We sell home-therapy products online and want a pneumatic rehabilitation glove for a paralysed right hand, with a mirror glove on the sound left hand that commands it.
The table-top pump unit exists already; we need both gloves and the air line up to it.

1. Volume is about 20,000 sets a year. It is a mid-priced product, so cost matters, but returns cost us more than small savings earn.
2. The glove must both close and open the hand: finger knuckles 0 to 70°, middle joints 0 to 90°, end joints 0 to 60°; thumb knuckle 0 to 50°, thumb end joint 0 to 60°. A full stroke should be possible in 1 s.
3. Users practise with a ball or cup, 0.1 kg for each digit.
4. The pump unit has one 7.5 mm bayonet air port that gives +105 kPa or -55 kPa. Its radio receiver, at 433.92 MHz, understands "close" and "open".
5. A helper must be able to leave out any digit, by hand, at the glove. Nothing electric may sit on the paralysed hand.
6. It fits hands 165 to 190 mm long and 80 to 100 mm wide, with a middle finger of 60 to 70 mm girth.
7. The wearer may not feel pressure, so no hard part may touch the skin. Unplugging the air line must set the hand free.
8. Both gloves with the air line weigh no more than 270 g. The pump unit stands up to 1 m from the wrist.
9. The mirror glove has no cord and leaves the fingertips free. Its battery lasts a year at three 20-minute sessions a day, and comes out only with a tool.
10. Sets go by parcel post. Nothing may come loose on the way, and a leaking air part must be replaceable without glue or sewing.

**Design reasoning**

**What each joint needs**

1. *Torque.* The worst load is 0.1 kg at the middle of a long finger's tip cap, 86 mm from its knuckle with the finger straight: 0.98 N × 0.0863 m = 0.085 N m. I design every joint for 0.10 N m.

2. *Which side the air works on.* A bladder in the palm could close the hand, but it would fill the space for the ball, and suction would only flatten it. Bellows along the back work both ways: pressure lengthens them and curls the digit, suction shortens them and opens it. The wearer's own joints are the hinges.

3. *One bellows a digit, or one a joint.* A single bellows on a long finger would be 83 mm long at about 13 mm effective diameter. Its buckling load falls with length squared, to about a twentieth of that of a 19 mm section. So each of the 14 joints gets its own section, held between anchors.

**Sizing the bellows**

4. *Force and lever.* Knuckles lie 22 to 23 mm apart across the hand, but the fingers' slant brings the index and middle bellows to 19 to 20 mm between centre lines, so ribs of 16 mm leave 3 to 4 mm there. The effective area is 133 mm²: 13.9 N at +105 kPa and 7.3 N at -55 kPa. The centre line runs 19.5 mm above the joint. Opening, the section's own spring takes about 1 N with the joint straight. At 19.5 mm that leaves about 0.12 N m, or about 0.10 N m after an estimated 0.02 for bending cloth. A lower bellows would miss the target; a higher one would need more stretch.

5. *Ribs.* A rib is 1.6 mm long free and 1.3 mm closed. The anchors leave 16 mm over every finger's middle joint. Twelve ribs close to 15.6 mm there, so it comes straight. They stop at an estimated 3.9 mm each, 46.8 mm in all, and 90° needs 45.8 mm: 12 mm straight and a quarter turn of 21.5 mm radius. With an 18 mm gap it would need 47.8 mm, and the joint would stop at about 87°. A thirteenth rib would reach it, but 12 is already near the point where I expect a section to buckle at full pressure. In a 15 mm gap twelve ribs would hold the joint bent, and eleven would stop it at about 84°. The little finger's end joint is as tight: its eight ribs reach 31.2 mm, and 60° needs 30.5 mm. The margin of 2% rests on an estimate, so the reach has to be tested at +105 kPa, and buckling with it.

6. *Material.* The sections are bought, blow-moulded straight in TPU with a 0.4 mm wall. By rib count and shut end, the 14 sections need only four types.

**Holding on to a soft hand**

7. *Anchors.* Each open neck snaps sideways into a keyhole in an ABS anchor, and its beads stop it from pulling out. Gluing would be simpler, but a leaking section would then mean a new glove. Each tip section has a shut neck, pushed lengthwise into its cap.

8. *Cloth.* The powered glove is 2 mm neoprene laminate. A back panel spans each joint and is cut as long as the fist needs; some of it folds up under the bellows when the joint straightens. Panels lap by 23 mm under the finger anchors, so two layers share the pull. Even one layer, with at least 5 mm from hole to edge, sees at most 14 N / (2 studs × 2 planes × 5 × 2 mm) = 0.35 MPa. The three long fingers share one set of patterns.

9. *Fastening.* Two studs under each anchor or cap pass through the cloth into a backing plate and are heat-staked. Screws would put 38 fasteners that can work loose in a posted product. Felt 1.5 mm thick covers every plate and the 0.5 mm domes of the stud heads.

10. *Palm side.* A 13 mm loop under each finger's first phalanx holds its anchor down. The finger pockets are slit under the end joint, so they gape instead of having to stretch as the finger straightens.

**One hose in, five digits out**

11. *Valves.* Five hoses from the pump would need five ports, and solenoids would put electricity on the hand. I use one hose and five bought stopcocks, each a quarter turn by hand. A two-way stopcock would lock the air in a digit that is left out, and unplugging the hose wouldn't free it. So they are three-way: shut, each opens its digit's bellows to the air through a hole in its side. A bare hole in place of a third barb makes the valve no larger or heavier. The vent's ways are 3.4 mm wide, so they open at 38° of the turn, before the feed shuts at 40°, and no place of the lever locks air in.

12. *Distributor.* Splitting one line five ways with tees takes four tees and 12 barbs. One ABS distributor has six. It sits in an 82 × 38 × 16 mm box on the wrist, where two jaws squeeze the 7 mm main hose behind its barb.

13. *Bores.* Full travel of every joint adds (4 × 72 + 36 mm) × 133 mm² = 43 cm³. In 1 s that moves at 11 m/s through a 2.2 mm barb bore, so the pump sets the speed. It must also move the air that changes the pressure in bellows and hose. The bore leaves about 0.9 mm of wall at the barb's root.

14. *Tubes.* Silicone, 4 × 6.4 mm to the digits and 4 × 7 mm for the 1.2 m main hose. The valves stand so that no tube bends tighter than three diameters.

**The commanding hand**

15. *Sensing.* The pump understands only "close" and "open", so bend sensors on every finger would measure more than it can use. One 46 × 15 mm key across the palm, over one switch, is enough.

16. *Power.* A CR1632 cell is to feed an encoder and a transmitter, which aren't in the model yet, so their currents are assumed. With the key held all session: 2,400 bursts × 8 mA × 10 ms = 0.053 mAh. Three sessions and a day's sleep at 1 µA take 0.18 mAh of 130 mAh, so the cell lasts nearly two years.

17. *Glove.* It is 1.5 mm neoprene without fingertips. The back is slit through the cuff, under a hook-and-loop strap, so the wrist opens.

**How it is made**

- Anchors, caps, plates, nipples, manifold, plug and sensor case: injection-moulded ABS. Yearly runs from 20,000 to 420,000 pay for moulds, and ABS can be staked and solvent-cemented. The shapes get draft, even walls and rounded inside corners.
- Finger backs and loops: cut flat on steel-rule dies.
- Panels that curve both ways: stretched cold over lasts and trimmed by knife dies.
- Felt: die-cut. Tapes: cut from the roll.
- Sensor board: FR4, placed and reflowed in a panel.
- Bought: bellows, stopcocks, tube, O-ring, screws, switch, cell, clip and key pad.

**Order of assembly**

1. Sew the powered glove while no stiff part is on it.
2. Stake the manifold base to the wrap and line its plates.
3. On the bench, push each tip section into its cap, join sections and nipples, and snap the anchors over the necks.
4. Put the studs through the sewn glove, roll back the pocket, stake the plates and glue the felt.
5. Cement the distributor's lid, lay the distributor in, push on tubes, valves and hose, and screw the cover down. Fit the plug and O-ring.
6. Sew the mirror glove with its pocket empty, then slide the finished sensor in at the open edge.

For service, bellows unsnap, tubes pull off their barbs, and two screws open either case.

**Check against the brief**

1. Volume: processes suit it. Cost: not costed; before release the bought parts and moulds have to be quoted and the sewing timed.
2. Range: met by calculation, if the hand offers no resistance, at all but five joints. At the middle joints 90° takes 45.8 of an estimated 46.8 mm, and at the little finger's end joint 60° takes 30.5 of 31.2 mm. That is too close to count as shown, so their reach is to be tested. Stroke in 1 s: to be worked out from the pump's flow, which the brief doesn't give, and tested with the pump.
3. 0.1 kg a digit: met open for the load alone, 0.10 against 0.085 N m. In a fist of 64°, 60° and 45° the knuckle has about 0.09 against 0.066 N m. At the end of the range the push is spent, but a ball or cup stops the fingers before it: round one of 60 mm, with the joints 10 mm off its surface, the 29 mm middle bone lets the middle joint bend at most 2 × atan(29 / 40) = 72°. With the 16 mm gap a rib is then 3.3 mm long, as at the knuckle in that fist, which leaves about 0.09 against 0.98 N × 0.041 m = 0.040 N m. The finger's own weight and stiffness come on top and need testing.
4. Pump pressures: within the -60 to +120 kPa that the bellows are specified for. Pump port: the 7.3 mm nose and its O-ring suit the 7.5 mm bore, but the size and place of the bayonet pins are assumed, and I still need the port's drawing from you. Radio: missed so far. The encoder, transmitter and aerial have to be chosen, matched to the code that the pump's receiver understands and laid out on the sensor board, and the encoder's program is still to be written; the model below has none of the three. Then the link has to be tested.
5. Digit choice by hand, nothing electric on the paralysed hand: met.
6. Hand sizes: to be tested. The long-finger openings of the mirror glove are 58.5 mm round and must stretch by a fifth for a 70 mm finger.
7. No hard part on the skin: met by felt and cloth for the parts fixed to the gloves; the valves hang on their tubes, so they and the comfort are to be tested. Release on unplugging: met, as an open valve lets its digit's air out through the hose, and a shut one through its vent.
8. Mass: met by estimate, 240 g of the 270 g allowed. Distance: met, 1.2 m of hose for 1 m.
9. No cord, free fingertips, tool for the battery: met. Battery life: nearly two years by calculation, to be worked out again with the chosen encoder and transmitter, and tested.
10. Parcel post: to be tested. Replacement without glue or sewing: possible by design, but to be tested on the back of the hand, where the index and middle anchors stand only about 4 mm apart and the cloth must be bent to let a neck out sideways. A tip section needs an estimated 85 N to pull out, and a leaking distributor is changed whole.

The main open risk is fatigue of the bellows' folds, which needs a life test before launch.

design.py (build123d, millimetres) builds the pieces and their assembly, and ends with product, the parts list, where each made piece names the folder of its shop programs. Its other words: bodies: what moves as one, the first standing still; joins: how the copies of a body hold; joints: a tree, each at 0 in the pose drawn; stops: copies that meet at the end of a range; followers: pushed along until they touch; order: each copy with the way it comes from, and how far; show: about six seconds of the product at work; stands: false if it is held, hung or bolted down; mounted: what a wall, door or bench holds; tube: a soft hose that may be pinched shut; slings: cloth or cord fast to two bodies; yearly: how many are made in a year; spec: the ratings, loads, sizes and flows of such a product; drives: what moves each axis; tools: tool points with their payload. Part 1 of 2:

FILE: design.py
"""Pneumatic rehabilitation glove for a right hand, and the mirror glove that commands it, both in the shape they have when worn."""
import math
from bisect import bisect
from collections import namedtuple
from functools import cache
from itertools import accumulate

from build123d import *


# ---------------------------------------------------------------- sizes

# Each glove has X across the hand, Y toward the fingers and Z out of the palm.
HAND = Pos(83, 0, 117) * Rot(90, 0, 35)
MIRROR = Pos(-18.5, 2, 55.5) * Rot(90, 0, 20)
DRAFT, ROOT_R = 1, 0.5  # of mouldings; ROOT_R rounds their inside corners

# Cloth. The fingers' backs and loops are cut flat. The other panels are stretched cold over a last and trimmed there; none is heat-set.
CLOTH = 2  # neoprene laminate of the powered glove
SKIN = 1.5  # neoprene laminate of the mirror glove
TAPE = 1  # binding, hook tape and loop tape, all bought on the roll
BINDING = 7
STITCH, STITCH_SWING, THREAD_W, THREAD_H = 2.6, 1, 1.5, 0.6
LINING_T, LINING_R, LINING_LONG, LINING_SHORT = 1.5, 4, (25, 18), (16, 12)  # felt over the backing plates

# Bellows
SEAT = 10  # from the finger's joint axes to the outside of the cloth
NECK_HEIGHT = 9.5  # from the cloth to the bellows' centre line
# The sections are bought: blown straight, with no core, in polyurethane of 50 Shore D. They are drawn as the fist stretches and bends them.
CREST_D, ROOT_D = 16, 11
BELLOWS_WALL, FOLD_R, FREE_PITCH = 0.4, 0.25, 1.6  # FOLD_R lies inside each crest and root; the folds close to 1.3 a rib, so every joint comes straight
NECK_D, NECK_L, BEAD_D, TIP_BEAD_D = 9, 7.5, 10.5, 9.7  # the shut neck's beads are lower, as they pass through the cap's closed eye
NECK_BORE, BEADS, BEAD_W = 7.6, (3.2, 6.3), 2  # BEADS: their middles, from the first rib

# Anchors and tip caps
ANCHOR_L, ANCHOR_W, ANCHOR_H, ANCHOR_WALL = 16, 14.5, 18, 2
KEYHOLE_D, KEYHOLE_GAP = 9.1, 8.5
EYE_LEAD, EYE_LEAD_L = 0.4, 0.9  # depth and length of the lead-in to the cap's eye
CAP_FOOT, CAP_ROOF = 14.5, 9.5
# A stud's shoulder stops the backing plate where each layer of cloth is squeezed to NIP, and its end is heat-staked into the plate's recess
STUD_D, STUD_PITCH, STUD_PLAY, SHOULDER_D, NIP = 2.2, 7, 0.1, 3.8, 1.5
HEAD_D, HEAD_SINK, HEAD_DOME = 4.8, 0.6, 0.5
CLOTH_HOLE = SHOULDER_D + 0.2
# An anchor is staked through two panels. Each runs LAP past the anchor's middle, two holes' widths past the further stud, and a seam crosses them before and behind it
LAP, LAP_SEAM, LAP_SEAM_L = STUD_PITCH / 2 + 2 * CLOTH_HOLE, ANCHOR_L / 2 + 2, 14
PLATE_L, PLATE_W, PLATE_T, PLATE_R = 14, 9, 1.8, 4

# A digit has X along it, Y along its joint axes and Z out of its back; s counts along its bones from the knuckle.
# links: joint to joint. angles, ranges: flexion as drawn and at most. blends: how far each bend reaches to either side.
# seats: s where each anchor, and last the cap, begins. roll: of the first anchor about the bellows, so that it lies on the hand. ribs: of each bellows section.
# folds: the radius on which each flat-cut back lies over its joint. mouth: s where the pocket begins. slit: how deep its palm is slit under the end joint
# last: rows of s, heading, half width, height above the seam, depth below it, shift aside, lift. full: 2 for a round belly, 4 for a square one. toe: length of its round end.
# Under plates and linings a long finger's pocket is left 18 wide and 17.2 to 13.7 high, the little finger's 17 wide and 15.2 to 12.2 high.
Digit = namedtuple("Digit", "links angles ranges blends seats roll ribs folds mouth slit full toe last")
FINGER = Digit((45, 29), (64, 60, 45), (70, 90, 60), (4, 2, 5), (-20, 15, 47, 79), 0, (12, 12, 11), (14, 9, 20), 48, 13, 3, 9, (
    (45, 119, 9, 4, 21.5, 0, 4), (74, 149, 9, 4, 19, 0, 4), (88, 169, 9, 4, 16.5, 0, 4)))
LITTLE = Digit((34, 24), (68, 40, 52), (70, 90, 60), (5, 2, 5), (-26, 5, 37, 64), 21, (11, 12, 8), (6, 11, 18), 36, 11, 3, 8.5, (
    (32, 100, 8.5, 4, 19.5, 0, 4), (58, 137, 8.5, 4, 17, 0, 4), (71.5, 160, 8.5, 4, 15, 0, 4)))
THUMB = Digit((30,), (32, 60), (50, 60), (9, 3), (-25, 11, 43), 0, (11, 11), (), 7.5, 0, 2.2, 7, (
    (-32, 0, 13, 18.5, 8, -2, 0), (-17, 10, 13, 18.5, 8, -2, 0), (-4, 20, 12, 17.5, 10, -1, 0), (11, 35, 11.5, 17, 11.5, 0, 0), (27, 46, 11.5, 21, 9, 0, 0),
    (30, 50, 11.5, 21.5, 8.5, 0, 0), (33, 54, 11.5, 18.5, 8.5, 0, 0), (41, 60, 11, 12.5, 10, 0, 0), (52, 69, 10, 5, 11.5, 0, 0)))
LOOP_W, LOOP_DEPTH = 13, 0.5  # a loop under each finger's first phalanx keeps its second anchor down; it is so much deeper than the pocket
BACK_PLAY, CORNER_R, SLIT_W = 0.5, 1.5, 0.8
THUMB_LAP, TONGUE_DEPTH = 7, 8  # on its flanks the thumb's knuckle back laps by so much; under the anchors it runs on as a tongue
# Where each knuckle lies in the hand, with its spread, roll and pitch.
KNUCKLES = {
    "index": (FINGER, (28.5, 90, -5), (8.5, -7, 1)),
    "middle": (FINGER, (6.5, 96.5, -6), (14, -6.5, 2.5)),
    "ring": (FINGER, (-16, 96.5, -4.5), (14, -5.5, 8)),
    "little": (LITTLE, (-39, 92, -1.5), (12, -3, 3)),
    "thumb": (THUMB, (60.5, 55, 11), (-41, -90, 0)),
}

# The hand under the wrap: rows of y, x from and to, z of back and palm, rise of the thumb's side.
HAND_LAST = ((-44, -27, 32, -19, 19, 0), (-28, -28, 32, -19, 19, 0), (-12, -30, 31.5, -19, 19, 0), (4, -33, 33, -19.5, 20, 1), (20, -34.5, 42.5, -20, 20, 6),
             (36, -34.5, 54, -20, 20, 10), (52, -36, 60, -19, 18, 9), (68, -38, 58, -17, 15, 6), (84, -41.5, 47, -15, 13, 3), (100, -44, 41, -13, 11, 1))
HAND_FULL = 2.6  # 2 is an ellipse, 4 nearly square
CUFF_EDGE = ((-40, -13), (-23, -16), (-8, -24), (5, -28.5), (18, -31.5), (45, -34))
FLAP_EDGE = ((-22, 39), (-6, 41), (13, 43.5), (31, 46.5))
FLAP_END = -22
ROOT_SEAM = ((-3, -21), (0.5, -12), (4, -4))  # the flap's edge on the thumb, along the thumb from its first anchor's middle and up from its foot
FLAT_FADE = 9  # the hand's last is flat under each digit's first anchor, and blends back over this
BACK_SEAM = ((-50, 58), (-20, 60), (10, 59), (35, 54), (52, 47), (70, 34))
STRAP_EDGE = ((-46, 79), (-37, 73), (-30.5, 60), (-24, 48.5), (-17, 39.5), (-7, 31), (4.5, 22.5), (16, 14), (24, 3.5), (26, -8), (22, -16.5), (12, -19.5), (-3, -17.5), (-18, -15.2), (-30, -14.6), (-46, -13))
STRAP_RISE = (-34, -20)  # x between which the strap climbs onto the flap
HOOK_TAPE, LOOP_TAPE = (2, -1, 26, 20), (2, -1, 36, 22)  # x, y, length and width, under the strap and on the flap

# Air line
TUBE_D, TUBE_BORE = 6.4, 4  # 1/4 x 5/32 in
HOSE_D, HOSE_RUN = 7, ((-31, -25, -29), (-32, -55, -30), (-34, -82, -29), (-24, -107, -11))
COIL_X, COIL_Y = (140, 6, 132, 14, 124, 22, 76), -30  # the half turns of the hose's slack on the floor
BARB_D, BARB_ROOT, BARB_L, AIR_BORE = 4.8, 4.1, 7, 2.2
SPIGOT_D, COLLAR_D, COLLAR_L, LINK_BORE = 7.7, 9.5, 1, 5
VALVE_D, VALVE_H, LUG_W, STOP_H, PLUG_D, VENT_BORE = 11, 7, 2, 3, 6.4, 3.4  # a bought stopcock; its vent opens before its feed shuts
LEVER_L, LEVER_W, LEVER_H = 18, 3.4, 3
# The valves stand so that no tube bends tighter than three diameters, and their levers pass each other.
VALVES = {
    "index": ((28, 37, -27), (-22, -5, 5)),
    "middle": ((10.5, 47, -28), (-14, 0, 4)),
    "ring": ((-10, 47, -29), (-8, 3, 2)),
    "little": ((-32.5, 43, -25), (7, 45, 11)),
    "thumb": ((53, -15, 11), (15, -60, -9)),
}
THUMB_LOOP = ((19, -32, -32), (27, -55, -25), (48, -57, 0))

# Manifold box: X across the wrist, Y toward the fingers, Z away from the hand.
BOX_AT = (-5, 8, -21.6)
BOX_L, BOX_W, BOX_END, BOX_R, BOX_WALL = 82, 38, 6, 6, 1.8
BOX_SPLIT, BOX_H = 7, 16
SCREW_X, SCREW_D, SCREW_L, SCREW_SEAT = 33.5, 2.2, 9.5, 3.4  # driven from below; the wrap folds back from the inner one
HOSE_GRIP, JAW_W, JAW_T, JAW_GAP = 6.4, 9.4, 1.2, 1.2  # a jaw in each half locks the main hose behind its barb
BOX_PLATES = (-12, 0)  # x of its two backing plates
PORT_PITCH = 17.5
PORTS = {name: (k - 1.5) * PORT_PITCH for k, name in enumerate(("index", "middle", "ring", "little"))}
NOTCH_W, NOTCH_H, NOTCH_SHIFTS = 10, 9, (-2.5, -0.5, -0.5, 1.5)  # the ways out of the box lie where the four tubes swing
RAIL_L, RAIL_W, RAIL_Y, RAIL_TOP, RAIL_WALL = 60, 9, -5, 11, 1.5  # the distributor
LID_T, LID_PLAY, LID_SKIRT, LID_WALL, BOND_LINE = 1.4, 0.2, 2.5, 1.3, 0.05  # its lid's skirt is cemented into the trough

# Hose plug, for the pump unit's 7.5 mm bayonet port
PLUG_GRIP_D, PLUG_GRIP_L, PLUG_NOSE_D, PLUG_NOSE_L = 13, 14, 7.3, 12
ORING_BORE, ORING_CORD, ORING_X = 5, 1.5, 22

MIRROR_LAST = ((-8, -31.5, 31, -19, 19, 0), (10, -33.5, 31.5, -19, 19, 0), (28, -38, 33, -19, 19, 0), (46, -42, 34, -18, 18, 0), (64, -45, 34, -17, 15, 0),
               (82, -46, 35, -15, 14, 0), (100, -46, 35, -13, 13, 0))
MIRROR_FULL, MIRROR_CROWN, MIRROR_SEAM = 3, 15, -8
SLEEVE_LAST = ((50, -51, -14, -2, 28, 0), (62, -57, -18, -3, 33, 0), (72, -59, -26.5, -1, 36.5, 0), (80, -60.5, -31.5, 14, 39.5, 0),
               (88, -61.5, -35, 18, 42, 0), (101, -64, -41, 24, 47, 0))
SLEEVE_HEEL, SLEEVE_MOUTH = 20, ((-130, 66), (-30, 97))
SLEEVE = Pos(-32.5, 54.5, 10) * Rot(0, -33, 0)  # the hole in the palm that the thumb's sleeve is set into
SLEEVE_EDGE = ((-40, 10), (-27, 0), (-16, -5.5), (0, -6), (16, -5), (26, 0), (40, 14))  # y and z of its seam allowance there
STALL_OVAL, LITTLE_OVAL = 6, -3  # the finger openings are so much deeper than wide, toward the palm or (-) the back, for fingers of 60 to 70 girth
STALLS = ((-37, 107, STALL_OVAL), (-16.4, 110, STALL_OVAL), (4, 105, STALL_OVAL), (24.5, 96, LITTLE_OVAL))  # knuckles under the finger openings
STALL_D, STALL_TILT, STALL_MOUTH = 16, 55, (117, 14)
STALL_TAPE = 0.6  # the binding that is stretched round each finger opening
CUFF = (-2, 5)
POCKET_SEAM, POCKET_END_SEAM = ((-17, 70.5), (32, 70.5)), ((-28, 78), (-28, 92))  # the pocket's far edge is left open; the sensor slides out there
OPENING, SLIT = (-6, 60, 40, 30), 3  # x, y, width and height of the opening in the back
TAB, TAB_RISE = (-8, 26, 66, 30), (-26, -10)  # x, y, length and width of the back strap, and x between which it climbs from its sewn end
TAB_HOOK, TAB_LOOP = (9, 26, 20, 20), (11, 26, 26, 22)

# Palm sensor: X across the hand, Z out of the palm
SENSOR_AT = (7, 83, 15.4)
SENSOR_L, SENSOR_W, SENSOR_H, SENSOR_R, SENSOR_WALL, SENSOR_FLOOR, SENSOR_ROOF = 64, 21, 9.3, 3, 1.2, 1.5, 1
SENSOR_SCREW_X, SENSOR_SCREW_L, SUNK_HEAD_D, BOSS_D = 28.5, 6.5, 4.4, 4.8
PIN_X, PIN_Y, PIN_D, PIN_H = 29.5, 8, 1.8, 2  # four pins locate the cover
BOARD_L, BOARD_W, BOARD_T, BOARD_R, BOARD_Z = 52, 17.6, 1, 1, SENSOR_FLOOR  # it is taped to the shell's floor
BOARD_PEGS, PEG_D = ((-4.6, -6.4), (23.5, -6.4)), 2
CELL_X, CELL_D, CELL_H = -14.2, 16, 3.2  # IEC CR1632
CLIP_PITCH, CLIP_FOOT = 19.7, 2.6
SWITCH_X, SWITCH_L, SWITCH_W, SWITCH_H, SWITCH_BODY, SWITCH_BUTTON, SWITCH_SPAN, SWITCH_TRAVEL = 1, 6.3, 6, 4.3, 2.6, 3, 8, 0.25
# The key's rubber pad clears the switch by PAD_GAP, and takes up what is left of KEY_TRAVEL once the switch has closed.
PAD_D, PAD_H, PAD_GAP, KEY_TRAVEL = 6, 2, 0.2, 0.8
KEY_L, KEY_W, KEY_R, KEY_T, KEY_PLAY, FLANGE_W, FLANGE_T, KEY_FOOT = 46, 15, 2, 1.2, 0.2, 1.3, 0.9, 5
KEY_Z = BOARD_Z + BOARD_T + SWITCH_H + PAD_GAP + PAD_H


# ---------------------------------------------------------------- lasts that the cloth is shaped on

def between(rows, at):
    """The row at that place, on smooth curves through the given rows that never overshoot them."""
    k = min(max(bisect([r[0] for r in rows], at) - 1, 0), len(rows) - 2)
    step = rows[k + 1][0] - rows[k][0]
    t = (at - rows[k][0]) / step

    def slope(i, column):
        rates = [(b[column] - a[column]) / (b[0] - a[0]) for a, b in zip(rows[max(i - 1, 0):], rows[max(i - 1, 0) + 1:i + 2])]
        return 2 * rates[0] * rates[-1] / (rates[0] + rates[-1]) if rates[0] * rates[-1] > 0 else 0

    return [(1 + 2 * t) * (1 - t) ** 2 * rows[k][c] + t * t * (3 - 2 * t) * rows[k + 1][c] + step * t * (1 - t) * ((1 - t) * slope(k, c) - t * slope(k + 1, c))
            for c in range(1, len(rows[0]))]


def evenly(point, start, end, count):
    """count + 1 values from start to end that divide the curve point(value) into equal lengths."""
    values = [start + (end - start) * k / 200 for k in range(201)]
    points = [point(v) for v in values]
    run = [0, *accumulate((b - a).length for a, b in zip(points, points[1:]))]
    spots = [(min(bisect(run, run[-1] * k / count), 200) - 1, run[-1] * k / count) for k in range(count + 1)]
    return [values[i] + (values[i + 1] - values[i]) * (s - run[i]) / (run[i + 1] - run[i]) for i, s in spots]


def oval(half, above, below, full_above, full_below, count):
    """Points (across, up) round an oval from its bottom, count to each quarter."""
    def quarter(high, full):
        point = lambda t: Vector(half * abs(math.sin(t)) ** (2 / full), high * abs(math.cos(t)) ** (2 / full))
        return [point(t) for t in evenly(point, 0, math.pi / 2, count)]

    side = [(p.X, p.Y) for p in quarter(-below, full_below) + quarter(above, full_above)[-2::-1]]
    return side + [(-u, v) for u, v in side[-2:0:-1]]


def domed(ring, centre, way, reach):
    """Rings that close a last beyond this one, reach further along way."""
    turns = [math.radians(a) for a in (20, 38, 54, 68, 81)]
    return [[centre + (p - centre) * math.cos(t) + Vector(way) * reach * math.sin(t) for p in ring] for t in turns]


def middle(ring):
    return sum(ring, Vector()) / len(ring)


def grown(rings, by):
    """The rings widened in their planes, so that the surface moves out by that much; by is a size, or gives one for each point."""
    out, count = [], len(rings[0])
    for i, ring in enumerate(rings):
        before, after = rings[max(i - 1, 0)], rings[min(i + 1, len(rings) - 1)]
        square = (ring[count // 4] - ring[0]).cross(ring[count // 2] - ring[0]).normalized()
        out.append([])
        for j, p in enumerate(ring):
            outward = ((ring[(j + 1) % count] - p).normalized() + (p - ring[j - 1]).normalized()).cross(square).normalized()
            run = after[j] - before[j]
            slope = run.dot(outward) / run.dot(square)
            out[-1].append(p + outward * (by(p) if callable(by) else by) * math.hypot(1, slope))
    return out


def lofted(rings):
    """The smooth solid through the rings. They are lofted open and joined by a narrow strip, so that the loft can't twist."""
    curves = []
    for ring in rings:
        way = (ring[1] - ring[-1]) / 2
        points = [ring[0] + way / 8, *ring[1:], ring[0] - way / 8]
        curves.append(Edge.make_spline(points, [way, way], parameters=[1 / 8, *range(1, len(ring)), len(ring) - 1 / 8], scale=False))
    skin = Shell.make_loft([Wire([curve]) for curve in curves]).face()
    ends = [skin.edges().sort_by(lambda e: (e @ 0.5 - curve @ 0.5).length)[0] for curve in (curves[0], curves[-1])]
    left, right = [edge for edge in skin.edges() if edge not in ends]
    strip = Face.make_surface_from_curves(left, right.reversed())
    caps = [Face(Wire([end, Edge.make_line(end @ 1, end @ 0)])) for end in ends]
    return Solid(Shell([skin, strip, *caps]))


def hand_rings(rows, full, steps, count=8):
    rings = []
    for k in range(steps + 1):
        y = rows[0][0] + (rows[-1][0] - rows[0][0]) * k / steps
        x0, x1, z0, z1, rise = between(rows, y)
        half, mid = (x1 - x0) / 2, (z0 + z1) / 2
        rings.append([Vector(x0 + half + u, y, mid + v + rise * (0.5 + u / half / 2) ** 3) for u, v in oval(half, z1 - mid, mid - z0, full, full, count)])
    return rings


def eased(t):
    t = min(max(t, 0), 1)
    return t * t * (3 - 2 * t)


@cache
def seated_rings():
    """The right hand's rings, with a flat under each digit's first anchor."""
    planes = [Plane(anchor_place(name, 0)) for name in KNUCKLES]

    def seated(p):
        move, total = Vector(), 0
        for plane in planes:
            q, up = plane.to_local_coords(p), Vector(plane.z_dir.X, 0, plane.z_dir.Z)
            share = math.prod(eased(1 - (abs(v) - half) / FLAT_FADE) for v, half in zip(q, (ANCHOR_L / 2, ANCHOR_W / 2, SEAT)))
            move, total = move - up * share * (q.Z + CLOTH) / up.dot(up), total + share
        return p + move / max(total, 1)

    return [[seated(p) for p in ring] for ring in hand_rings(HAND_LAST, HAND_FULL, 18, 10)]


@cache
def hand_last(lift):
    return lofted(grown(seated_rings(), lift))


def climbing(lift, span, step):
    """The lift at each point of a strap that climbs by step between two values of x."""
    return lambda p: lift + step * eased((p.X - span[0]) / (span[1] - span[0]))


@cache
def strap_last(lift):
    return lofted(grown(seated_rings(), climbing(lift, STRAP_RISE, CLOTH + 2 * TAPE)))


@cache
def tab_last(lift):
    return lofted(grown(hand_rings(MIRROR_LAST, MIRROR_FULL, 14), climbing(lift, TAB_RISE, 2 * TAPE)))


@cache
def mirror_body(lift):
    rings = grown(hand_rings(MIRROR_LAST, MIRROR_FULL, 14), lift)
    return lofted(rings + domed(rings[-1], middle(rings[-1]), (0, 1, 0), MIRROR_CROWN + lift))


def sleeve_rings(lift):
    rings = grown(hand_rings(SLEEVE_LAST, 2, 14, 6), lift)
    return domed(rings[0], middle(rings[0]), (0, -1, 0), SLEEVE_HEEL + lift)[::-1] + rings


@cache
def sleeve_last(lift):
    return lofted(sleeve_rings(lift))


@cache
def sleeve_root(lift):
    """Points round the crease between the left hand and its thumb."""
    with BuildPart() as hand:
        add(mirror_body(lift))
        add(sleeve_last(lift))
        crease = Wire(hand.edges(Select.NEW))
    return [crease @ (k / 40) for k in range(40)]


def stall_root(x, y, oval):
    """The middle of a finger opening at its knuckle, with Z along the finger."""
    return Pos(x, y, 0) * Rot(STALL_TILT - 90, 0, 0) * Pos(0, -oval / 2, 0)


def round_oval(section, oval):
    """A section in XZ, carried round Z by two half turns and two straights of that length."""
    with BuildPart() as ring:
        for end in (Rot(0, 0, turn) * Pos(0, abs(oval) / 2, 0) for turn in (0, 180)):
            revolve(end * section, Axis(end.position, (0, 0, 1)), 180)
            extrude(end * section, abs(oval), dir=-Plane(end).y_dir)
    return ring.part


@cache
def mirror_last(lift):
    """The left hand with the roots of its bent fingers."""
    with BuildSketch(Plane.XZ) as finger:
        with Locations((0, 12)):
            SlotCenterToCenter(24, STALL_D + 2 * lift, rotation=90)
        split(bisect_by=Plane.YZ)
    with BuildPart() as last:
        add(mirror_body(lift))
        for x, y, oval in STALLS:
            add(stall_root(x, y, oval) * round_oval(finger.sketch, oval))
            if lift < SKIN:
                fillet(last.edges(Select.NEW), 0.8)
    return last.part


@cache
def pocket_last(lift):
    """The pad that the sensor's pocket is shaped on, in the mirror glove's coordinates."""
    top = KEY_Z + KEY_T
    with BuildPart() as last:
        with Locations(Pos(SENSOR_AT) * Pos(0, 0, top + lift)):
            Box(SENSOR_L + 2 + 2 * lift, SENSOR_W + 1.4 + 2 * lift, 2 * top + 2 * lift, align=(Align.CENTER, Align.CENTER, Align.MAX))
        fillet(last.edges(), 3.5 + lift)
    return last.part


# ---------------------------------------------------------------- digits

def on_hand(at, angles):
    spread, roll, pitch = angles
    return Pos(at) * Rot(0, 0, spread) * Rot(0, roll, 0) * Rot(pitch, 0, 0) * Plane((0, 0, 0), (0, 1, 0), (0, 0, -1)).location


def bone(digit, k):
    """The frame of link k, on its joint."""
    place = Rot(0, digit.angles[0], 0)
    for link, angle in zip(digit.links[:k], digit.angles[1:]):
        place = place * Pos(link, 0, 0) * Rot(0, angle, 0)
    return place


def along(digit, s):
    """The frame at s on the line through the joints, whose corners are rounded."""
    place = Location()
    for angle, blend, link in zip(digit.angles, digit.blends, (*digit.links, 0)):
        if s <= -blend:
            break
        if s < blend:
            radius = blend / math.tan(math.radians(angle / 2))
            return place * Pos(-blend, 0, -radius) * Rot(0, angle * (s + blend) / (2 * blend), 0) * Pos(0, 0, radius)
        place, s = place * Rot(0, angle, 0) * Pos(link, 0, 0), s - link
    return place * Pos(s, 0, 0)


def seat(digit, k):
    """The middle of the place where anchor k, or the cap, stands on the cloth."""
    return along(digit, digit.seats[k]) * Pos((CAP_FOOT if k == len(digit.seats) - 1 else ANCHOR_L) / 2, 0, SEAT)


def footing(digit, k):
    """The same, with the first anchor's roll."""
    return seat(digit, k) * Pos(0, 0, NECK_HEIGHT) * Rot(0 if k else digit.roll, 0, 0) * Pos(0, 0, -NECK_HEIGHT)


def ridge(digit, s):
    """The frame on top of the last's section at s."""
    heading, _, _, _, shift, lift = between(digit.last, s)
    return Pos((along(digit, s) * Pos(0, shift, SEAT - CLOTH + lift)).position) * Rot(0, heading, 0)


def digit_ring(digit, s):
    _, half, above, below, _, _ = between(digit.last, s)
    plane = Plane(ridge(digit, s))
    return [plane.from_local_coords((0, u, v - above)) for u, v in oval(half, above, below, 3, digit.full, 6)]


@cache
def digit_rings(digit, lift):
    """The stations along a digit's last, and its rings there and round its end."""
    start, end = digit.last[0][0], digit.last[-1][0]
    stations = evenly(lambda s: ridge(digit, s).position, start, end, round((end - start) / 3.5))
    rings = grown([digit_ring(digit, s) for s in stations], lift)
    return stations, rings + domed(rings[-1], (rings[-1][6] + rings[-1][18]) / 2, Plane(along(digit, end)).x_dir, digit.toe + lift)


@cache
def digit_last(digit, lift):
    return lofted(digit_rings(digit, lift)[1])


def side_point(digit, s, depth):
    """Seen across the digit: the point so far under the top of its last."""
    plane = Plane(ridge(digit, s))
    return plane.from_local_coords((0, -plane.origin.Y, -depth))


def half_outline(digit, start, end, side, tongues=()):
    """Seen across the digit: what lies above (1) or below (-1) the seam from start to end, or on round the tip. tongues: s to which its crown runs on."""
    seam, far, stop = [], [], min(end, digit.last[-1][0])
    for s in evenly(lambda s: ridge(digit, s).position, start, stop, max(round((stop - start) / 5), 4)):
        _, _, above, below, _, _ = between(digit.last, s)
        seam.append(side_point(digit, s, above))
        far.append(side_point(digit, s, -2 * CLOTH if side > 0 else above + below + 2 * CLOTH))
    toe = [point + Plane(along(digit, stop)).x_dir * (digit.toe + 3 * CLOTH) for point in (seam[-1], far[-1]) if end > stop]
    rear, front = [[side_point(digit, s, depth) for depth in (TONGUE_DEPTH, -2 * CLOTH)] for s in tongues] or ([], toe)
    return Face(Wire([Edge.make_spline(seam), *Wire.make_polygon([seam[-1], *front, *far[::-1], *rear[::-1], seam[0]], close=False).edges()]))


# ---------------------------------------------------------------- flat-cut panels

# A strip is cut flat, and lies round one fold, about the Y of its place: one leg runs from the fold's top toward -X, the other on from its end.
# rear, front: each leg's corners, from the fold and across, with their radii. half: half the fold's width. holes: those of each leg.
Strip = namedtuple("Strip", "place angle radius half rear front holes")


def narrow_half(digit):
    """Half the width of a back that lies inside the pocket or the loop."""
    return digit.last[0][2] - BACK_PLAY


def back_strip(digit, k):
    """The back over joint k of a finger, from one anchor to the next. It passes under the hand's back, and the middle one under both its neighbours."""
    narrow, radius, pocket = narrow_half(digit), digit.folds[k], digit.last[0][2] + CLOTH
    layers, halves = ((2, 1), (2, 2), (1, 1))[k], ((narrow, narrow + CLOTH), (narrow, narrow), (pocket, pocket))[k]
    rear, front = [Plane(footing(digit, k + i) * Pos(0, 0, -layers[i] * CLOTH)) for i in (0, 1)]
    axis = rear.z_dir.cross(front.z_dir).normalized()
    way, centre = axis.cross(rear.z_dir), rear.origin - rear.z_dir * radius
    centre += way * ((front.origin - centre).dot(front.z_dir) - radius) / way.dot(front.z_dir)
    centre += axis * ((rear.origin + front.origin) / 2 - centre).dot(axis)
    place, angle = Plane(centre, way, rear.z_dir).location, rear.z_dir.get_angle(front.z_dir)

    def flat(leg, x, y):
        point = Plane(place * Rot(0, angle * leg, 0)).to_local_coords((rear, front)[leg].from_local_coords((x, y, 0)))
        return point.X, point.Y

    toe = digit.last[-1][0] + digit.toe + CLOTH - digit.seats[-1] - CAP_FOOT / 2
    ends = ((-LAP, CORNER_R), (toe, pocket - BACK_PLAY) if k == 2 else (LAP, CORNER_R))
    # The knuckle back is narrow between its neighbours, and has shoulders for the loop
    sides = [[shoulder] * (k == 0) + [end] for shoulder, end in zip(((STUD_PITCH / 2, 0), (ANCHOR_L / 2 - LOOP_W, 0)), ends)]
    legs = [[(*flat(leg, x, side * halves[leg]), r) for side in (-1, 1) for x, r in sides[leg][::-side]] for leg in (0, 1)]
    holes = [[flat(leg, stud.position.X, 0) for stud in studs(Location())] for leg in (0, 1)]
    return Strip(place, angle, radius, halves[0], *legs, holes)


def loop_strip(digit):
    """Its ends are sewn to the edges of the knuckle back."""
    radius, depth = narrow_half(digit), digit.last[0][4] + LOOP_DEPTH
    place = seat(digit, 1) * Pos((ANCHOR_L - LOOP_W) / 2, 0, radius - depth - CLOTH) * Plane((0, 0, 0), (0, 0, -1), (0, 1, 0)).location
    legs = [[(way * (depth - radius), side * LOOP_W / 2, ROOT_R) for side in (-1, 1)] for way in (-1, 1)]
    return Strip(place, 180, radius, LOOP_W / 2, *legs, ((), ()))


def folded(strip):
    with BuildPart() as cloth:
        with BuildSketch(Plane.YZ):
            with Locations((0, strip.radius + CLOTH / 2)):
                Rectangle(2 * strip.half, CLOTH)
        revolve(axis=Axis.Y, revolution_arc=strip.angle)
        for turn, corners, holes in zip((0, strip.angle), (strip.rear, strip.front), strip.holes):
            with BuildSketch(Plane(Rot(0, turn, 0) * Pos(0, 0, strip.radius))) as leg:
                with BuildLine():
                    Polyline((0, -strip.half), *[corner[:2] for corner in corners], (0, strip.half), close=True)
                make_face()
                for x, y, radius in (corner for corner in corners if corner[2]):
                    fillet(leg.vertices().sort_by_distance((x, y))[0], radius)
                if holes:
                    with Locations(*holes):
                        Circle(CLOTH_HOLE / 2, mode=Mode.SUBTRACT)
            extrude(amount=CLOTH, dir=Plane(Rot(0, turn, 0)).z_dir)
    return cloth.part


# ---------------------------------------------------------------- panels that are trimmed on a last

# A panel lies on last(lift), thick outward of it, inside the prism keep; cuts and holes are taken out of it.
# A prism is an outline and how far it reaches behind and before its plane. place is the panel's own origin on the last.
Panel = namedtuple("Panel", "last lift thick keep cuts holes place", defaults=((), (), Location()))


def prism(outline, behind, before, way):
    return Solid.extrude(outline.moved(Pos(Vector(way) * behind)), Vector(way) * (before - behind))


def shaped(panel):
    own = panel.place.inverse()
    with BuildPart() as cloth:
        add(panel.last(panel.lift + panel.thick).moved(own))
        add(prism(*panel.keep).moved(own), mode=Mode.INTERSECT)
        add(panel.last(panel.lift).moved(own), mode=Mode.SUBTRACT)
        for cut in panel.cuts:
            add(prism(*cut).moved(own), mode=Mode.SUBTRACT)
        if panel.holes:
            with Locations(*[own * hole for hole in panel.holes]):
                Cylinder(CLOTH_HOLE / 2, 4 * CLOTH, mode=Mode.SUBTRACT)
    return cloth.part


def studs(place):
    return [place * Pos(x, 0, 0) for x in (-STUD_PITCH / 2, STUD_PITCH / 2)]


def digit_panel(digit, start, end, side, anchors=(), lift=0, tongues=(), slits=()):
    place = ridge(digit, (start + min(end, digit.last[-1][0])) / 2) * Rot(90 - 90 * side, 0, 0)
    holes = [hole for k in anchors for hole in studs(seat(digit, k) * Pos(0, 0, lift))]
    shape = (half_outline(digit, start, end, side, tongues) - slits).face()
    return Panel(lambda lift: digit_last(digit, lift), lift, CLOTH, (shape, *ACROSS), (), holes, place)


def thumb_knuckle_panel():
    """It lies under the flap at one end and under the pocket at the other, and both its anchors stand well inside it."""
    first, second = [s + ANCHOR_L / 2 for s in THUMB.seats[:2]]
    return digit_panel(THUMB, first - THUMB_LAP, THUMB.mouth + THUMB_LAP, 1, (0, 1), -CLOTH, (first - LAP - 1, second + LAP + 1))


def palm_panel(digit):
    """The palm half of a finger's pocket. Its slit is shut in the fist and gapes as the end joint straightens."""
    joint = sum(digit.links)
    _, _, above, below, _, _ = between(digit.last, joint)
    with BuildSketch() as slit:
        SlotOverall(2 * digit.slit, SLIT_W, rotation=90)
    belly = ridge(digit, joint) * Pos(0, 0, -above - below - CLOTH) * Plane.XZ.location
    return digit_panel(digit, digit.mouth, math.inf, -1, slits=[belly * slit.face()])


def outline(*runs):
    """A face in XY through runs of points: a curve through each run, straight lines between runs."""
    runs = [[Vector(p) for p in run] for run in runs]
    edges = [Edge.make_spline(run) for run in runs if len(run) > 1]
    edges += [Edge.make_line(a[-1], b[0]) for a, b in zip(runs, runs[1:] + runs[:1]) if (a[-1] - b[0]).length > 1e-6]
    return Face(Wire(edges))


def band(points, width):
    """The strip of that width to the left of the curve through the points."""
    curve = Edge.make_spline([Vector(p) for p in points])
    return outline(points, [curve @ (k / 24) + Vector(0, 0, 1).cross(curve % (k / 24)) * width for k in range(24, -1, -1)])


def rounded(x, y, length, width, radius):
    with BuildSketch() as sketch:
        with Locations((x, y)):
            RectangleRounded(length, width, radius)
    return sketch.face()


def knuckle(name):
    return on_hand(*KNUCKLES[name][1:3])


def anchor_place(name, k):
    """In the hand. The first anchor is turned end for end."""
    return knuckle(name) * footing(KNUCKLES[name][0], k) * Rot(0, 0, 0 if k else 180)


def root_point(name, ahead, across=0, up=0):
    """Seen square to the palm: a point measured from the foot of a digit's first anchor."""
    point = (knuckle(name) * footing(KNUCKLES[name][0], 0) * Pos(ahead, across, up)).position
    return point.X, point.Y


BOX = Pos(BOX_AT) * Rot(0, 180, 0)
FRONT, BEHIND, ACROSS = (0, 60, (0, 0, 1)), (-60, 0, (0, 0, 1)), (-40, 40, (0, 1, 0))
TURNED_OVER = Rot(0, 180, 0)


def root_seam():
    return [root_point("thumb", ahead, up=up) for ahead, up in ROOT_SEAM]


def flap_edge():
    return [root_seam()[0], *FLAP_EDGE[::-1]]


def flap_panel():
    """Beyond the seam a tongue runs on under the thumb's first anchor."""
    edge = [p for p in CUFF_EDGE if p[0] > FLAP_END]
    tongue = [[root_point("thumb", LAP, up=up)] for up in (SEAT, -CLOTH - 1)]
    shape = outline([(FLAP_END, CUFF_EDGE[1][1]), *edge], [(70, 0)], *tongue, root_seam()[::-1], flap_edge())
    return Panel(hand_last, 0, CLOTH, (shape, *FRONT), (), studs(anchor_place("thumb", 0)))


def wrap_panel():
    holes = [hole for x in BOX_PLATES for hole in studs(BOX * Pos(x, 0, 0) * Rot(0, 0, 90))]
    return Panel(hand_last, 0, CLOTH, (outline(CUFF_EDGE, [(70, 0)], BACK_SEAM[::-1]), *BEHIND), (), holes, TURNED_OVER)


def hand_panel():
    roots = [[root_point(name, LAP, across)] for name in PORTS for across in (9, -9)]
    holes = [hole for name in PORTS for hole in studs(anchor_place(name, 0))]
    return Panel(hand_last, 0, CLOTH, (outline(BACK_SEAM[:-1], [(56.5, 58)], [(54, 76)], *roots, [(-50, 84)]), *BEHIND), (), holes, TURNED_OVER)


def mirror_palm_panel():
    y, z = STALL_MOUTH
    slope = math.tan(math.radians(STALL_TILT))
    side = [(CUFF[0], MIRROR_SEAM), (y + (z - MIRROR_SEAM) * slope, MIRROR_SEAM), (98.5, z + (y - 98.5) / slope), (98.5, 60), (CUFF[0], 60)]
    keep = Face(Wire.make_polygon([(0, *p) for p in side]))
    with BuildSketch() as hole:
        with BuildLine():
            Spline([(p.X, p.Y) for p in map(Plane(SLEEVE).to_local_coords, sleeve_root(SKIN))], periodic=True)
        make_face()
        # A slit to the side seam lets the knife into the thumb's hole, and is sewn shut with that seam
        Rectangle(100, 0.5, align=(Align.MAX, Align.CENTER))
    return Panel(mirror_last, 0, SKIN, (keep, -80, 60, (1, 0, 0)), [(SLEEVE * hole.face(), -15, 15, Plane(SLEEVE).z_dir)])


def mirror_sleeve_panel():
    """It passes through the palm, and its seam allowance lies inside."""
    keep = SLEEVE * Plane.YZ.location * outline(SLEEVE_EDGE, *[[(y, 60)] for y in (70, -70)], [(-70, SLEEVE_EDGE[0][1])])
    mouth = outline(SLEEVE_MOUTH, *[[(x, SLEEVE_LAST[-1][0] + 3)] for x, _ in SLEEVE_MOUTH[::-1]])
    return Panel(sleeve_last, 0, SKIN, (keep, -60, 60, Plane(SLEEVE).x_dir), [(mouth, 10, 60, (0, 0, 1))], (), SLEEVE)


def back_slit():
    """It runs from the opening down through the cuff, under the strap, so that the wrist opens."""
    with BuildSketch() as slit:
        with Locations(OPENING[:2]):
            Rectangle(SLIT, 2 * OPENING[1], align=(Align.CENTER, Align.MAX))
    return slit.face()


def mirror_back_panel():
    with BuildSketch() as keep:
        add(rounded(0, CUFF[0] + 75, 140, 150, 1))
        add([rounded(*OPENING, OPENING[3] / 2 - 1), back_slit()], mode=Mode.SUBTRACT)
    return Panel(mirror_last, 0, SKIN, (keep.face(), -60, MIRROR_SEAM, (0, 0, 1)), (), (), TURNED_OVER)


def sensor_pocket_panel():
    x0, x1, _, z1, _ = between(MIRROR_LAST, SENSOR_AT[1])
    half = (x1 - x0) / 2 + SKIN
    palm = [Vector((x0 + x1) / 2 + u, 0, v) for u, v in oval(half, z1 + SKIN, z1, MIRROR_FULL, 2, 8)[8:24]]
    keep = Face(Wire([Edge.make_spline(palm), *Wire.make_polygon([palm[-1], (palm[-1].X, 0, 40), (60, 0, 40), (60, 0, 0), palm[0]], close=False).edges()]))
    return Panel(pocket_last, 0, SKIN, (keep, 50, 120, (0, 1, 0)))


PANELS = {
    "knuckle_back": lambda: back_strip(FINGER, 0),
    "joint_back": lambda: back_strip(FINGER, 1),
    "finger_pocket": lambda: back_strip(FINGER, 2),
    "finger_palm": lambda: palm_panel(FINGER),
    "finger_loop": lambda: loop_strip(FINGER),
    "little_knuckle_back": lambda: back_strip(LITTLE, 0),
    "little_joint_back": lambda: back_strip(LITTLE, 1),
    "little_pocket": lambda: back_strip(LITTLE, 2),
    "little_palm": lambda: palm_panel(LITTLE),
    "little_loop": lambda: loop_strip(LITTLE),
    "thumb_knuckle_back": thumb_knuckle_panel,
    "thumb_pocket": lambda: digit_panel(THUMB, THUMB.mouth, math.inf, 1, (1, 2)),
    "thumb_palm": lambda: digit_panel(THUMB, THUMB.mouth, math.inf, -1),
    "hand_back": hand_panel,
    "wrap_back": wrap_panel,
    "wrap_flap": flap_panel,
    "wrist_strap": lambda: Panel(strap_last, 0, CLOTH, (outline(STRAP_EDGE), *FRONT)),
    "strap_binding": lambda: Panel(strap_last, CLOTH, TAPE, (band(STRAP_EDGE[::-1], BINDING), *FRONT)),
    "flap_binding": lambda: Panel(hand_last, CLOTH, TAPE, (band(flap_edge(), BINDING), *FRONT)),
    "flap_hem": lambda: Panel(hand_last, CLOTH, TAPE, (band([(FLAP_END, CUFF_EDGE[1][1]), *CUFF_EDGE[2:]], BINDING), *FRONT)),
    "wrap_hem": lambda: Panel(hand_last, CLOTH, TAPE, (band(CUFF_EDGE, BINDING), *BEHIND), (), (), TURNED_OVER),
    "loop_tape": lambda: Panel(hand_last, CLOTH, TAPE, (rounded(*LOOP_TAPE, 6), *FRONT)),
    "hook_tape": lambda: Panel(hand_last, CLOTH + TAPE, TAPE, (rounded(*HOOK_TAPE, 6), *FRONT)),
    "mirror_palm": mirror_palm_panel,
    "mirror_sleeve": mirror_sleeve_panel,
    "mirror_back": mirror_back_panel,
    "mirror_cuff": lambda: Panel(mirror_body, SKIN, SKIN, (rounded(0, sum(CUFF) / 2, 100, CUFF[1] - CUFF[0], 1), -40, 40, (0, 0, 1)), [(back_slit(), *BEHIND)]),
    "mirror_strap": lambda: Panel(tab_last, SKIN, SKIN, (rounded(*TAB, 12), -60, MIRROR_SEAM, (0, 0, 1)), (), (), TURNED_OVER),
    "mirror_loop_tape": lambda: Panel(mirror_body, SKIN, TAPE, (rounded(*TAB_LOOP, 6), *BEHIND)),
    "mirror_hook_tape": lambda: Panel(mirror_body, SKIN + TAPE, TAPE, (rounded(*TAB_HOOK, 6), *BEHIND)),
    "sensor_pocket": sensor_pocket_panel,
}


def make_knuckle_back():
    return folded(PANELS["knuckle_back"]())


def make_joint_back():
    return folded(PANELS["joint_back"]())


def make_finger_pocket():
    return folded(PANELS["finger_pocket"]())


def make_finger_palm():
    return shaped(PANELS["finger_palm"]())


def make_finger_loop():
    return folded(PANELS["finger_loop"]())


def make_little_knuckle_back():
    return folded(PANELS["little_knuckle_back"]())


def make_little_joint_back():
    return folded(PANELS["little_joint_back"]())


def make_little_pocket():
    return folded(PANELS["little_pocket"]())


def make_little_palm():
    return shaped(PANELS["little_palm"]())


def make_little_loop():
    return folded(PANELS["little_loop"]())


def make_thumb_knuckle_back():
    return shaped(PANELS["thumb_knuckle_back"]())


def make_thumb_pocket():
    return shaped(PANELS["thumb_pocket"]())


def make_thumb_palm():
    return shaped(PANELS["thumb_palm"]())


def make_hand_back():
    return shaped(PANELS["hand_back"]())


def make_wrap_back():
    return shaped(PANELS["wrap_back"]())


def make_wrap_flap():
    return shaped(PANELS["wrap_flap"]())


def make_wrist_strap():
    return shaped(PANELS["wrist_strap"]())


def make_strap_binding():
    return shaped(PANELS["strap_binding"]())


def make_flap_binding():
    return shaped(PANELS["flap_binding"]())


def make_flap_hem():
    return shaped(PANELS["flap_hem"]())


def make_wrap_hem():
    return shaped(PANELS["wrap_hem"]())


def make_loop_tape():
    return shaped(PANELS["loop_tape"]())


def make_hook_tape():
    return shaped(PANELS["hook_tape"]())


def make_mirror_palm():
    return shaped(PANELS["mirror_palm"]())


def make_mirror_sleeve():
    return shaped(PANELS["mirror_sleeve"]())


def make_mirror_back():
    return shaped(PANELS["mirror_back"]())


def make_mirror_cuff():
    return shaped(PANELS["mirror_cuff"]())


def make_mirror_strap():
    return shaped(PANELS["mirror_strap"]())


def make_mirror_loop_tape():
    return shaped(PANELS["mirror_loop_tape"]())


def make_mirror_hook_tape():
    return shaped(PANELS["mirror_hook_tape"]())


def stall_mouth(x, y, oval):
    """The middle of a finger opening, with Z out of it."""
    root = stall_root(x, y, oval)
    return root * Pos(0, 0, Plane(root).to_local_coords((x, *STALL_MOUTH)).Z)


def edge_binding(oval):
    """A tape folded over the opening's edge."""
    with BuildSketch(Plane.XZ) as fold:
        with Locations(((STALL_D + SKIN) / 2, STALL_TAPE)):
            Rectangle(SKIN + 2 * STALL_TAPE, BINDING / 2, align=(Align.CENTER, Align.MAX))
        fillet(fold.vertices().group_by(Axis.Y)[-1], TAPE)
        with Locations(((STALL_D + SKIN) / 2, 0)):
            Rectangle(SKIN, BINDING, align=(Align.CENTER, Align.MAX), mode=Mode.SUBTRACT)
    return round_oval(fold.sketch, oval)


def make_stall_binding():
    return edge_binding(STALL_OVAL)


def make_little_stall_binding():
    return edge_binding(LITTLE_OVAL)


def make_sensor_pocket():
    return shaped(PANELS["sensor_pocket"]())


def lining(length, width):
    with BuildPart() as pad:
        with BuildSketch():
            RectangleRounded(length, width, LINING_R)
        extrude(amount=LINING_T)
    return pad.part


def make_long_lining():
    return lining(*LINING_LONG)


def make_short_lining():
    return lining(*LINING_SHORT)


# ---------------------------------------------------------------- seams

def ruled(sections):
    """The solid with straight flanks between sections, each a list of edges."""
    flanks = [Face.make_surface_from_curves(a, b) for near, far in zip(sections, sections[1:]) for a, b in zip(near, far)]
    return Solid(Shell([*flanks, Face(Wire(sections[0])), Face(Wire(sections[-1]))]))


def stitched(on, over, swing=STITCH_SWING):
    """Thread through the cloth, along the points on it; over holds a point square above each. Without swing the stitch is straight."""
    steps = [0, *accumulate((b - a).length for a, b in zip(on, on[1:]))]
    seam, above = (Edge.make_spline(points, parameters=steps) for points in (on, over))
    count, sections = round(2 * seam.length / STITCH), []
    for k in range(count + 1):
        at, way = seam @ (k / count), seam % (k / count)
        across = (above @ (k / count) - at).cross(way).normalized()
        up, centre = way.cross(across), at + across * swing * (-1) ** k
        rise = THREAD_H if swing or k % 2 else 0
        corners = [centre - across * THREAD_W / 2 - up * 0.3, centre - up * (CLOTH + THREAD_H), centre + across * THREAD_W / 2 - up * 0.3, centre + up * rise]
        sections.append([Edge.make_line(a, b) for a, b in zip(corners, corners[1:] + corners[:1])])
    with BuildPart() as thread:
        add(ruled(sections))
    return thread.part


def tip_seam(digit):
    """It closes the pocket's two halves, from the mouth round the tip and back. On a finger it is cast over the flat back's edge."""
    def line(lift, rise):
        stations, rings = digit_rings(digit, lift)
        rings = grown([digit_ring(digit, digit.mouth + step) for step in (0.8, 1.5)], lift)[:1] + rings[bisect(stations, digit.mouth + 3):]
        return [ring[side] + (ring[12] - ring[0]).normalized() * rise for side, way in ((6, 1), (18, -1)) for ring in rings[::way]]

    out, rise = (CLOTH - 0.5, CLOTH - 0.5) if digit.folds else (CLOTH, 0)
    return stitched(line(out, rise), line(out + 1, rise + bool(rise)))


def make_finger_seam():
    return tip_seam(FINGER)


def make_little_seam():
    return tip_seam(LITTLE)


def make_thumb_seam():
    return tip_seam(THUMB)


def make_lap_seam():
    ends = [Vector(0, side * LAP_SEAM_L / 2, 0) for side in (-1, 1)]
    return stitched(ends, [end + Vector(0, 0, 1) for end in ends], 0)


def seam_on(last, side, points, start, end, inset=0, swing=0):
    """A seam on the palm (1) or back (-1) of a last, over that part of the curve through the points, and inset to its left."""
    curve, steps = Edge.make_spline([Vector(p) for p in points]), [start + (end - start) * k / 24 for k in range(25)]
    spots = [curve @ t + Vector(0, 0, 1).cross(curve % t) * inset for t in steps]
    hits = [min(last.find_intersection_points(Axis(p, (0, 0, 1))), key=lambda hit: -side * hit[0].Z) for p in spots]
    return stitched([at for at, _ in hits], [at + normal for at, normal in hits], swing)


def make_thumb_root_seam():
    return seam_on(hand_last(CLOTH), 1, root_seam()[::-1], 0, 0.95, THREAD_W, STITCH_SWING)


def make_back_seam():
    return seam_on(hand_last(CLOTH), -1, BACK_SEAM[:-1], 1 / 6, 1, swing=STITCH_SWING)


def make_strap_seam():
    return seam_on(strap_last(CLOTH + TAPE), 1, STRAP_EDGE[::-1], 0.09, 0.82, BINDING - THREAD_W)


def make_flap_seam():
    return seam_on(hand_last(CLOTH + TAPE), 1, flap_edge(), 0.03, 0.97, BINDING - THREAD_W)


def make_hem_seam():
    return seam_on(hand_last(CLOTH + TAPE), 1, CUFF_EDGE, 0.45, 0.8, BINDING - THREAD_W)


def make_pocket_seam():
    return seam_on(mirror_body(SKIN), 1, POCKET_SEAM, 0, 1)


def make_pocket_end_seam():
    return seam_on(mirror_body(SKIN), 1, POCKET_END_SEAM, 0, 1)


def make_cuff_seam():
    return seam_on(mirror_body(2 * SKIN), 1, [(x, CUFF[1]) for x in MIRROR_LAST[0][1:3]], 0.02, 0.98, -THREAD_W)


def make_sleeve_root_seam():
    crease = sleeve_root(SKIN)
    return stitched(crease, [p + (p - SLEEVE.position).normalized() + Plane(SLEEVE).z_dir for p in crease], 0)


def make_sleeve_seam():
    """It closes the sleeve along the outside of the thumb."""
    return stitched(*[[ring[14] for ring in sleeve_rings(lift)[1:-4]] for lift in (SKIN, SKIN + 1)], 0)


# ---------------------------------------------------------------- bellows

def bellows_place(digit, k):
    """Where section k leaves the anchor before it, with X halfway between the ways of its two necks."""
    return along(digit, digit.seats[k] + ANCHOR_L) * Pos(0, 0, SEAT + NECK_HEIGHT) * Rot(0, digit.angles[k] / 2, 0)


def bellows_frames(digit, k):
    """Frames at the roots and crests of section k, in turn."""
    centre = lambda s: along(digit, s) * Pos(0, 0, SEAT + NECK_HEIGHT)
    stations = evenly(lambda s: centre(s).position, digit.seats[k] + ANCHOR_L, digit.seats[k + 1], 2 * digit.ribs[k])
    return [bellows_place(digit, k).inverse() * centre(s) for s in stations]


def fold_arcs(digit, k, inside):
    """The arcs of the wall's outside or inside at each root and crest of section k, each in its frame; the first and last run into the necks."""
    frames, wall = bellows_frames(digit, k), FOLD_R + BELLOWS_WALL
    step = (frames[1].position - frames[0].position).length
    # The centre of each arc from the bellows' axis, and its radius, which counts up on a crest and down in a root
    neck = (NECK_D / 2 + FOLD_R, -FOLD_R - inside * (NECK_D - NECK_BORE) / 2)
    crest, root = (CREST_D / 2 - wall, FOLD_R if inside else wall), (ROOT_D / 2 + FOLD_R, -wall if inside else -FOLD_R)
    folds = [neck, *[root if i % 2 else crest for i in range(len(frames) - 2)], neck]
    flanks = [math.atan2(abs(a - b), step) + math.asin(abs(r - s) / math.hypot(a - b, step)) for (a, r), (b, s) in zip(folds, folds[1:])]
    return [(frame, [(abs(r) * math.sin(t), centre + r * math.cos(t)) for t in (-before, (after - before) / 2, after)])
            for frame, (centre, r), before, after in zip(frames, folds, [0, *flanks], [*flanks, 0])]

def through_arcs(arcs):
    """The solid round a bent axis: each arc is revolved in its frame, a single point gives a circle, and straight flanks join them."""
    faces, rims = [], []
    for frame, points in arcs:
        plane = Plane(frame)
        rims += [Edge.make_circle(r, Plane(frame * Pos(x, 0, 0) * Plane.YZ.location)) for x, r in (points[0], points[-1])]
        if len(points) > 1:
            faces.append(Face.revolve(Edge.make_three_point_arc(*map(plane.from_local_coords, points)), 360, Axis(plane.origin, plane.x_dir)))
    faces += [Face.make_surface_from_curves(a, b) for a, b in zip(rims[1::2], rims[2::2])]
    return Solid(Shell([*faces, Face(Wire([rims[0]])), Face(Wire([rims[-1]]))]))


def bellows(digit, k):
    """Crests and roots are round inside and out. The last section of a digit is blown shut at its tip."""
    outside, inside = fold_arcs(digit, k, False), fold_arcs(digit, k, True)
    first, last = outside[0][0], outside[-1][0]
    end, bead = (NECK_L - (NECK_D - NECK_BORE) / 2, TIP_BEAD_D) if k == len(digit.ribs) - 1 else (NECK_L + 1, BEAD_D)
    rear, front = [[*[[(x - BEAD_W / 2, NECK_D / 2), (x, d / 2), (x + BEAD_W / 2, NECK_D / 2)] for x in BEADS], [(NECK_L, NECK_D / 2)]] for d in (BEAD_D, bead)]
    with BuildPart() as section:
        add(through_arcs([*[(first, [(-x, r) for x, r in arc[::-1]]) for arc in rear[::-1]], *outside, *[(last, arc) for arc in front]]))
        add(through_arcs([(first, [(-NECK_L - 1, NECK_BORE / 2)]), *inside, (last, [(end, NECK_BORE / 2)])]), mode=Mode.SUBTRACT)
    return section.part


def make_knuckle_bellows():
    return bellows(FINGER, 0)


def make_joint_bellows():
    return bellows(FINGER, 1)


def make_tip_bellows():
    return bellows(FINGER, 2)


def make_little_knuckle_bellows():
    return bellows(LITTLE, 0)


def make_little_joint_bellows():
    return bellows(LITTLE, 1)


def make_little_tip_bellows():
    return bellows(LITTLE, 2)


def make_thumb_knuckle_bellows():
    return bellows(THUMB, 0)


def make_thumb_tip_bellows():
    return bellows(THUMB, 1)


# ---------------------------------------------------------------- anchors

STANDING = (Align.CENTER, Align.CENTER, Align.MIN)
HANGING = (Align.CENTER, Align.CENTER, Align.MAX)


def stud(staked, layers=1):
    """It hangs from z = 0, through so many layers of cloth. As moulded it stands 1.7 diameters proud of the plate, which is the stock for its head."""
    nip = layers * NIP
    recess, tip = HEAD_SINK - nip - PLATE_T, STUD_D - 0.2
    stock = (3 * HEAD_SINK * HEAD_D ** 2 + HEAD_DOME * (1.5 * HEAD_D ** 2 + 2 * HEAD_DOME ** 2)) / (STUD_D ** 2 + STUD_D * tip + tip ** 2)
    with BuildPart() as pin:
        with BuildSketch(Plane.XZ) as half:
            with BuildLine():
                shank = Polyline((0, 0.5), (SHOULDER_D / 2, 0.5), (SHOULDER_D / 2 - 0.05, -nip), (STUD_D / 2, -nip), (STUD_D / 2, recess))
                if staked:
                    rim = Polyline(shank @ 1, (HEAD_D / 2, recess), (HEAD_D / 2, recess - HEAD_SINK))
                    end = TangentArc((0, recess - HEAD_SINK - HEAD_DOME), rim @ 1, tangent=(1, 0)) @ 0
                else:
                    end = Polyline(shank @ 1, (tip / 2, recess - stock), (0, recess - stock)) @ 1
                Line(end, shank @ 0)
            make_face()
            fillet(half.vertices().sort_by_distance((STUD_D / 2, -nip))[0], 0.2)
        revolve(axis=Axis.Z)
    return pin.part


def window_frame(foot, roof, radius, staked, layers):
    """A frame on the cloth, open across the digit, with two studs under it; its rear wall is upright."""
    rear, lean = -foot / 2, (foot - roof) / ANCHOR_H
    front = lambda z: foot / 2 - lean * z
    floor, ceiling = ANCHOR_WALL + 0.2, ANCHOR_H - ANCHOR_WALL
    with BuildPart() as frame:
        with BuildSketch(Plane.XZ) as side:
            Polygon((rear, 0), (front(0), 0), (front(ANCHOR_H), ANCHOR_H), (rear, ANCHOR_H), align=None)
            fillet(side.vertices().group_by(Axis.Y)[-1], radius)
            fillet(side.vertices().group_by(Axis.Y)[0], 0.9)
        extrude(amount=ANCHOR_W / 2, both=True, taper=DRAFT / 2)
        fillet(frame.edges().group_by(Axis.Y)[0] + frame.edges().group_by(Axis.Y)[-1], 0.8)
        with BuildSketch(Plane.XZ) as window:
            Polygon((rear + ANCHOR_WALL, floor), (front(floor) - ANCHOR_WALL, floor), (front(ceiling) - ANCHOR_WALL, ceiling), (rear + ANCHOR_WALL, ceiling), align=None)
            fillet(window.vertices(), 0.8)
        extrude(amount=ANCHOR_W, both=True, taper=-DRAFT / 2, mode=Mode.SUBTRACT)
        with Locations(*studs(Location())):
            add(stud(staked, layers))
    return frame.part


def keyhole(length):
    """What an anchor's end walls leave free: a neck snaps in from the side."""
    lip = KEYHOLE_GAP / 2
    with BuildPart() as room:
        with BuildSketch(Plane.YZ):
            with Locations((0, NECK_HEIGHT)):
                Circle(KEYHOLE_D / 2)
                Polygon((0, -lip), (4.5, -lip), (ANCHOR_W / 2 + 1, -lip - 1.2), (ANCHOR_W / 2 + 1, lip + 1.2), (4.5, lip), (0, lip), align=None)
        extrude(amount=length / 2, both=True)
    return room.part


def make_anchor(staked=True):
    with BuildPart() as anchor:
        add(window_frame(ANCHOR_L, ANCHOR_L, 2, staked, layers=2))
        add(keyhole(2 * ANCHOR_L), mode=Mode.SUBTRACT)
    return anchor.part


def cap_eye(length):
    """The tip section's hollow neck is pushed in lengthwise on a rod, by hand; the lead-in squeezes its beads."""
    rear, mouth = -CAP_FOOT / 2, KEYHOLE_D + 2 * EYE_LEAD
    with BuildPart() as room:
        with Locations((0, 0, NECK_HEIGHT)):
            add(turned([(rear - length, mouth), (rear, mouth), (rear + EYE_LEAD_L, KEYHOLE_D), (rear + ANCHOR_WALL + 0.5, KEYHOLE_D)]))
    return room.part


def make_tip_cap(staked=True):
    with BuildPart() as cap:
        add(window_frame(CAP_FOOT, CAP_ROOF, 1.2, staked, layers=1))
        add(cap_eye(2 * ANCHOR_WALL), mode=Mode.SUBTRACT)
    return cap.part


def plate_holes():
    """A lead-in on the cloth's side, and a recess for the staked head on the other."""
    hole = STUD_D + STUD_PLAY
    with BuildPart() as holes:
        with Locations(*[place * Rot(0, -90, 0) for place in studs(Location())]):
            add(turned([(0, HEAD_D + 0.1), (HEAD_SINK, HEAD_D), (HEAD_SINK, hole), (PLATE_T - 0.2, hole), (PLATE_T, hole + 0.4)]))
    return holes.part


def make_backing_plate():
    with BuildPart() as plate:
        with BuildSketch(Plane.XY.offset(PLATE_T)):
            RectangleRounded(PLATE_L, PLATE_W, PLATE_R)
        extrude(amount=-PLATE_T, taper=3 * DRAFT)
        fillet(plate.edges().group_by(Axis.Z)[0], ROOT_R)
        add(plate_holes(), mode=Mode.SUBTRACT)
    return plate.part


# ---------------------------------------------------------------- air line

def turned(profile, root=0):
    """A solid about X from its (x, diameter) corners; the square inside ones are rounded by root, or as far as their step allows."""
    corners = [Vector(x, d / 2) for x, d in profile]
    with BuildPart() as part:
        with BuildSketch() as half:
            Polygon((profile[0][0], 0), *corners, (profile[-1][0], 0), align=None)
            for before, corner, after in zip(corners, corners[1:], corners[2:]):
                if root and (corner - before).normalized().cross((after - corner).normalized()).Z > 0.9:
                    step = min((corner - before).length, (after - corner).length)
                    fillet(half.vertices().sort_by_distance(corner)[0], min(root, 0.8 * step))
        revolve(axis=Axis.X)
    return part.part


def barb(x, way=1):
    """The corners of a barb for a 4 mm bore that begins at x."""
    return [(x + way * reach, d) for reach, d in ((0, BARB_ROOT), (3.5, BARB_ROOT), (3.5, BARB_D), (4, BARB_D), (BARB_L, BARB_ROOT))][::way]


def spigot(way):
    """The corners of a nipple's half that goes into a bellows' neck."""
    return [(way * x, d) for x, d in ((0, COLLAR_D), (COLLAR_L / 2, COLLAR_D), (COLLAR_L / 2, SPIGOT_D), (3.5, SPIGOT_D), (3.5, SPIGOT_D + 0.4), (4, SPIGOT_D + 0.4),
                                      (5.5, SPIGOT_D), (NECK_L - 0.5, SPIGOT_D), (NECK_L, SPIGOT_D - 0.6))][::way]
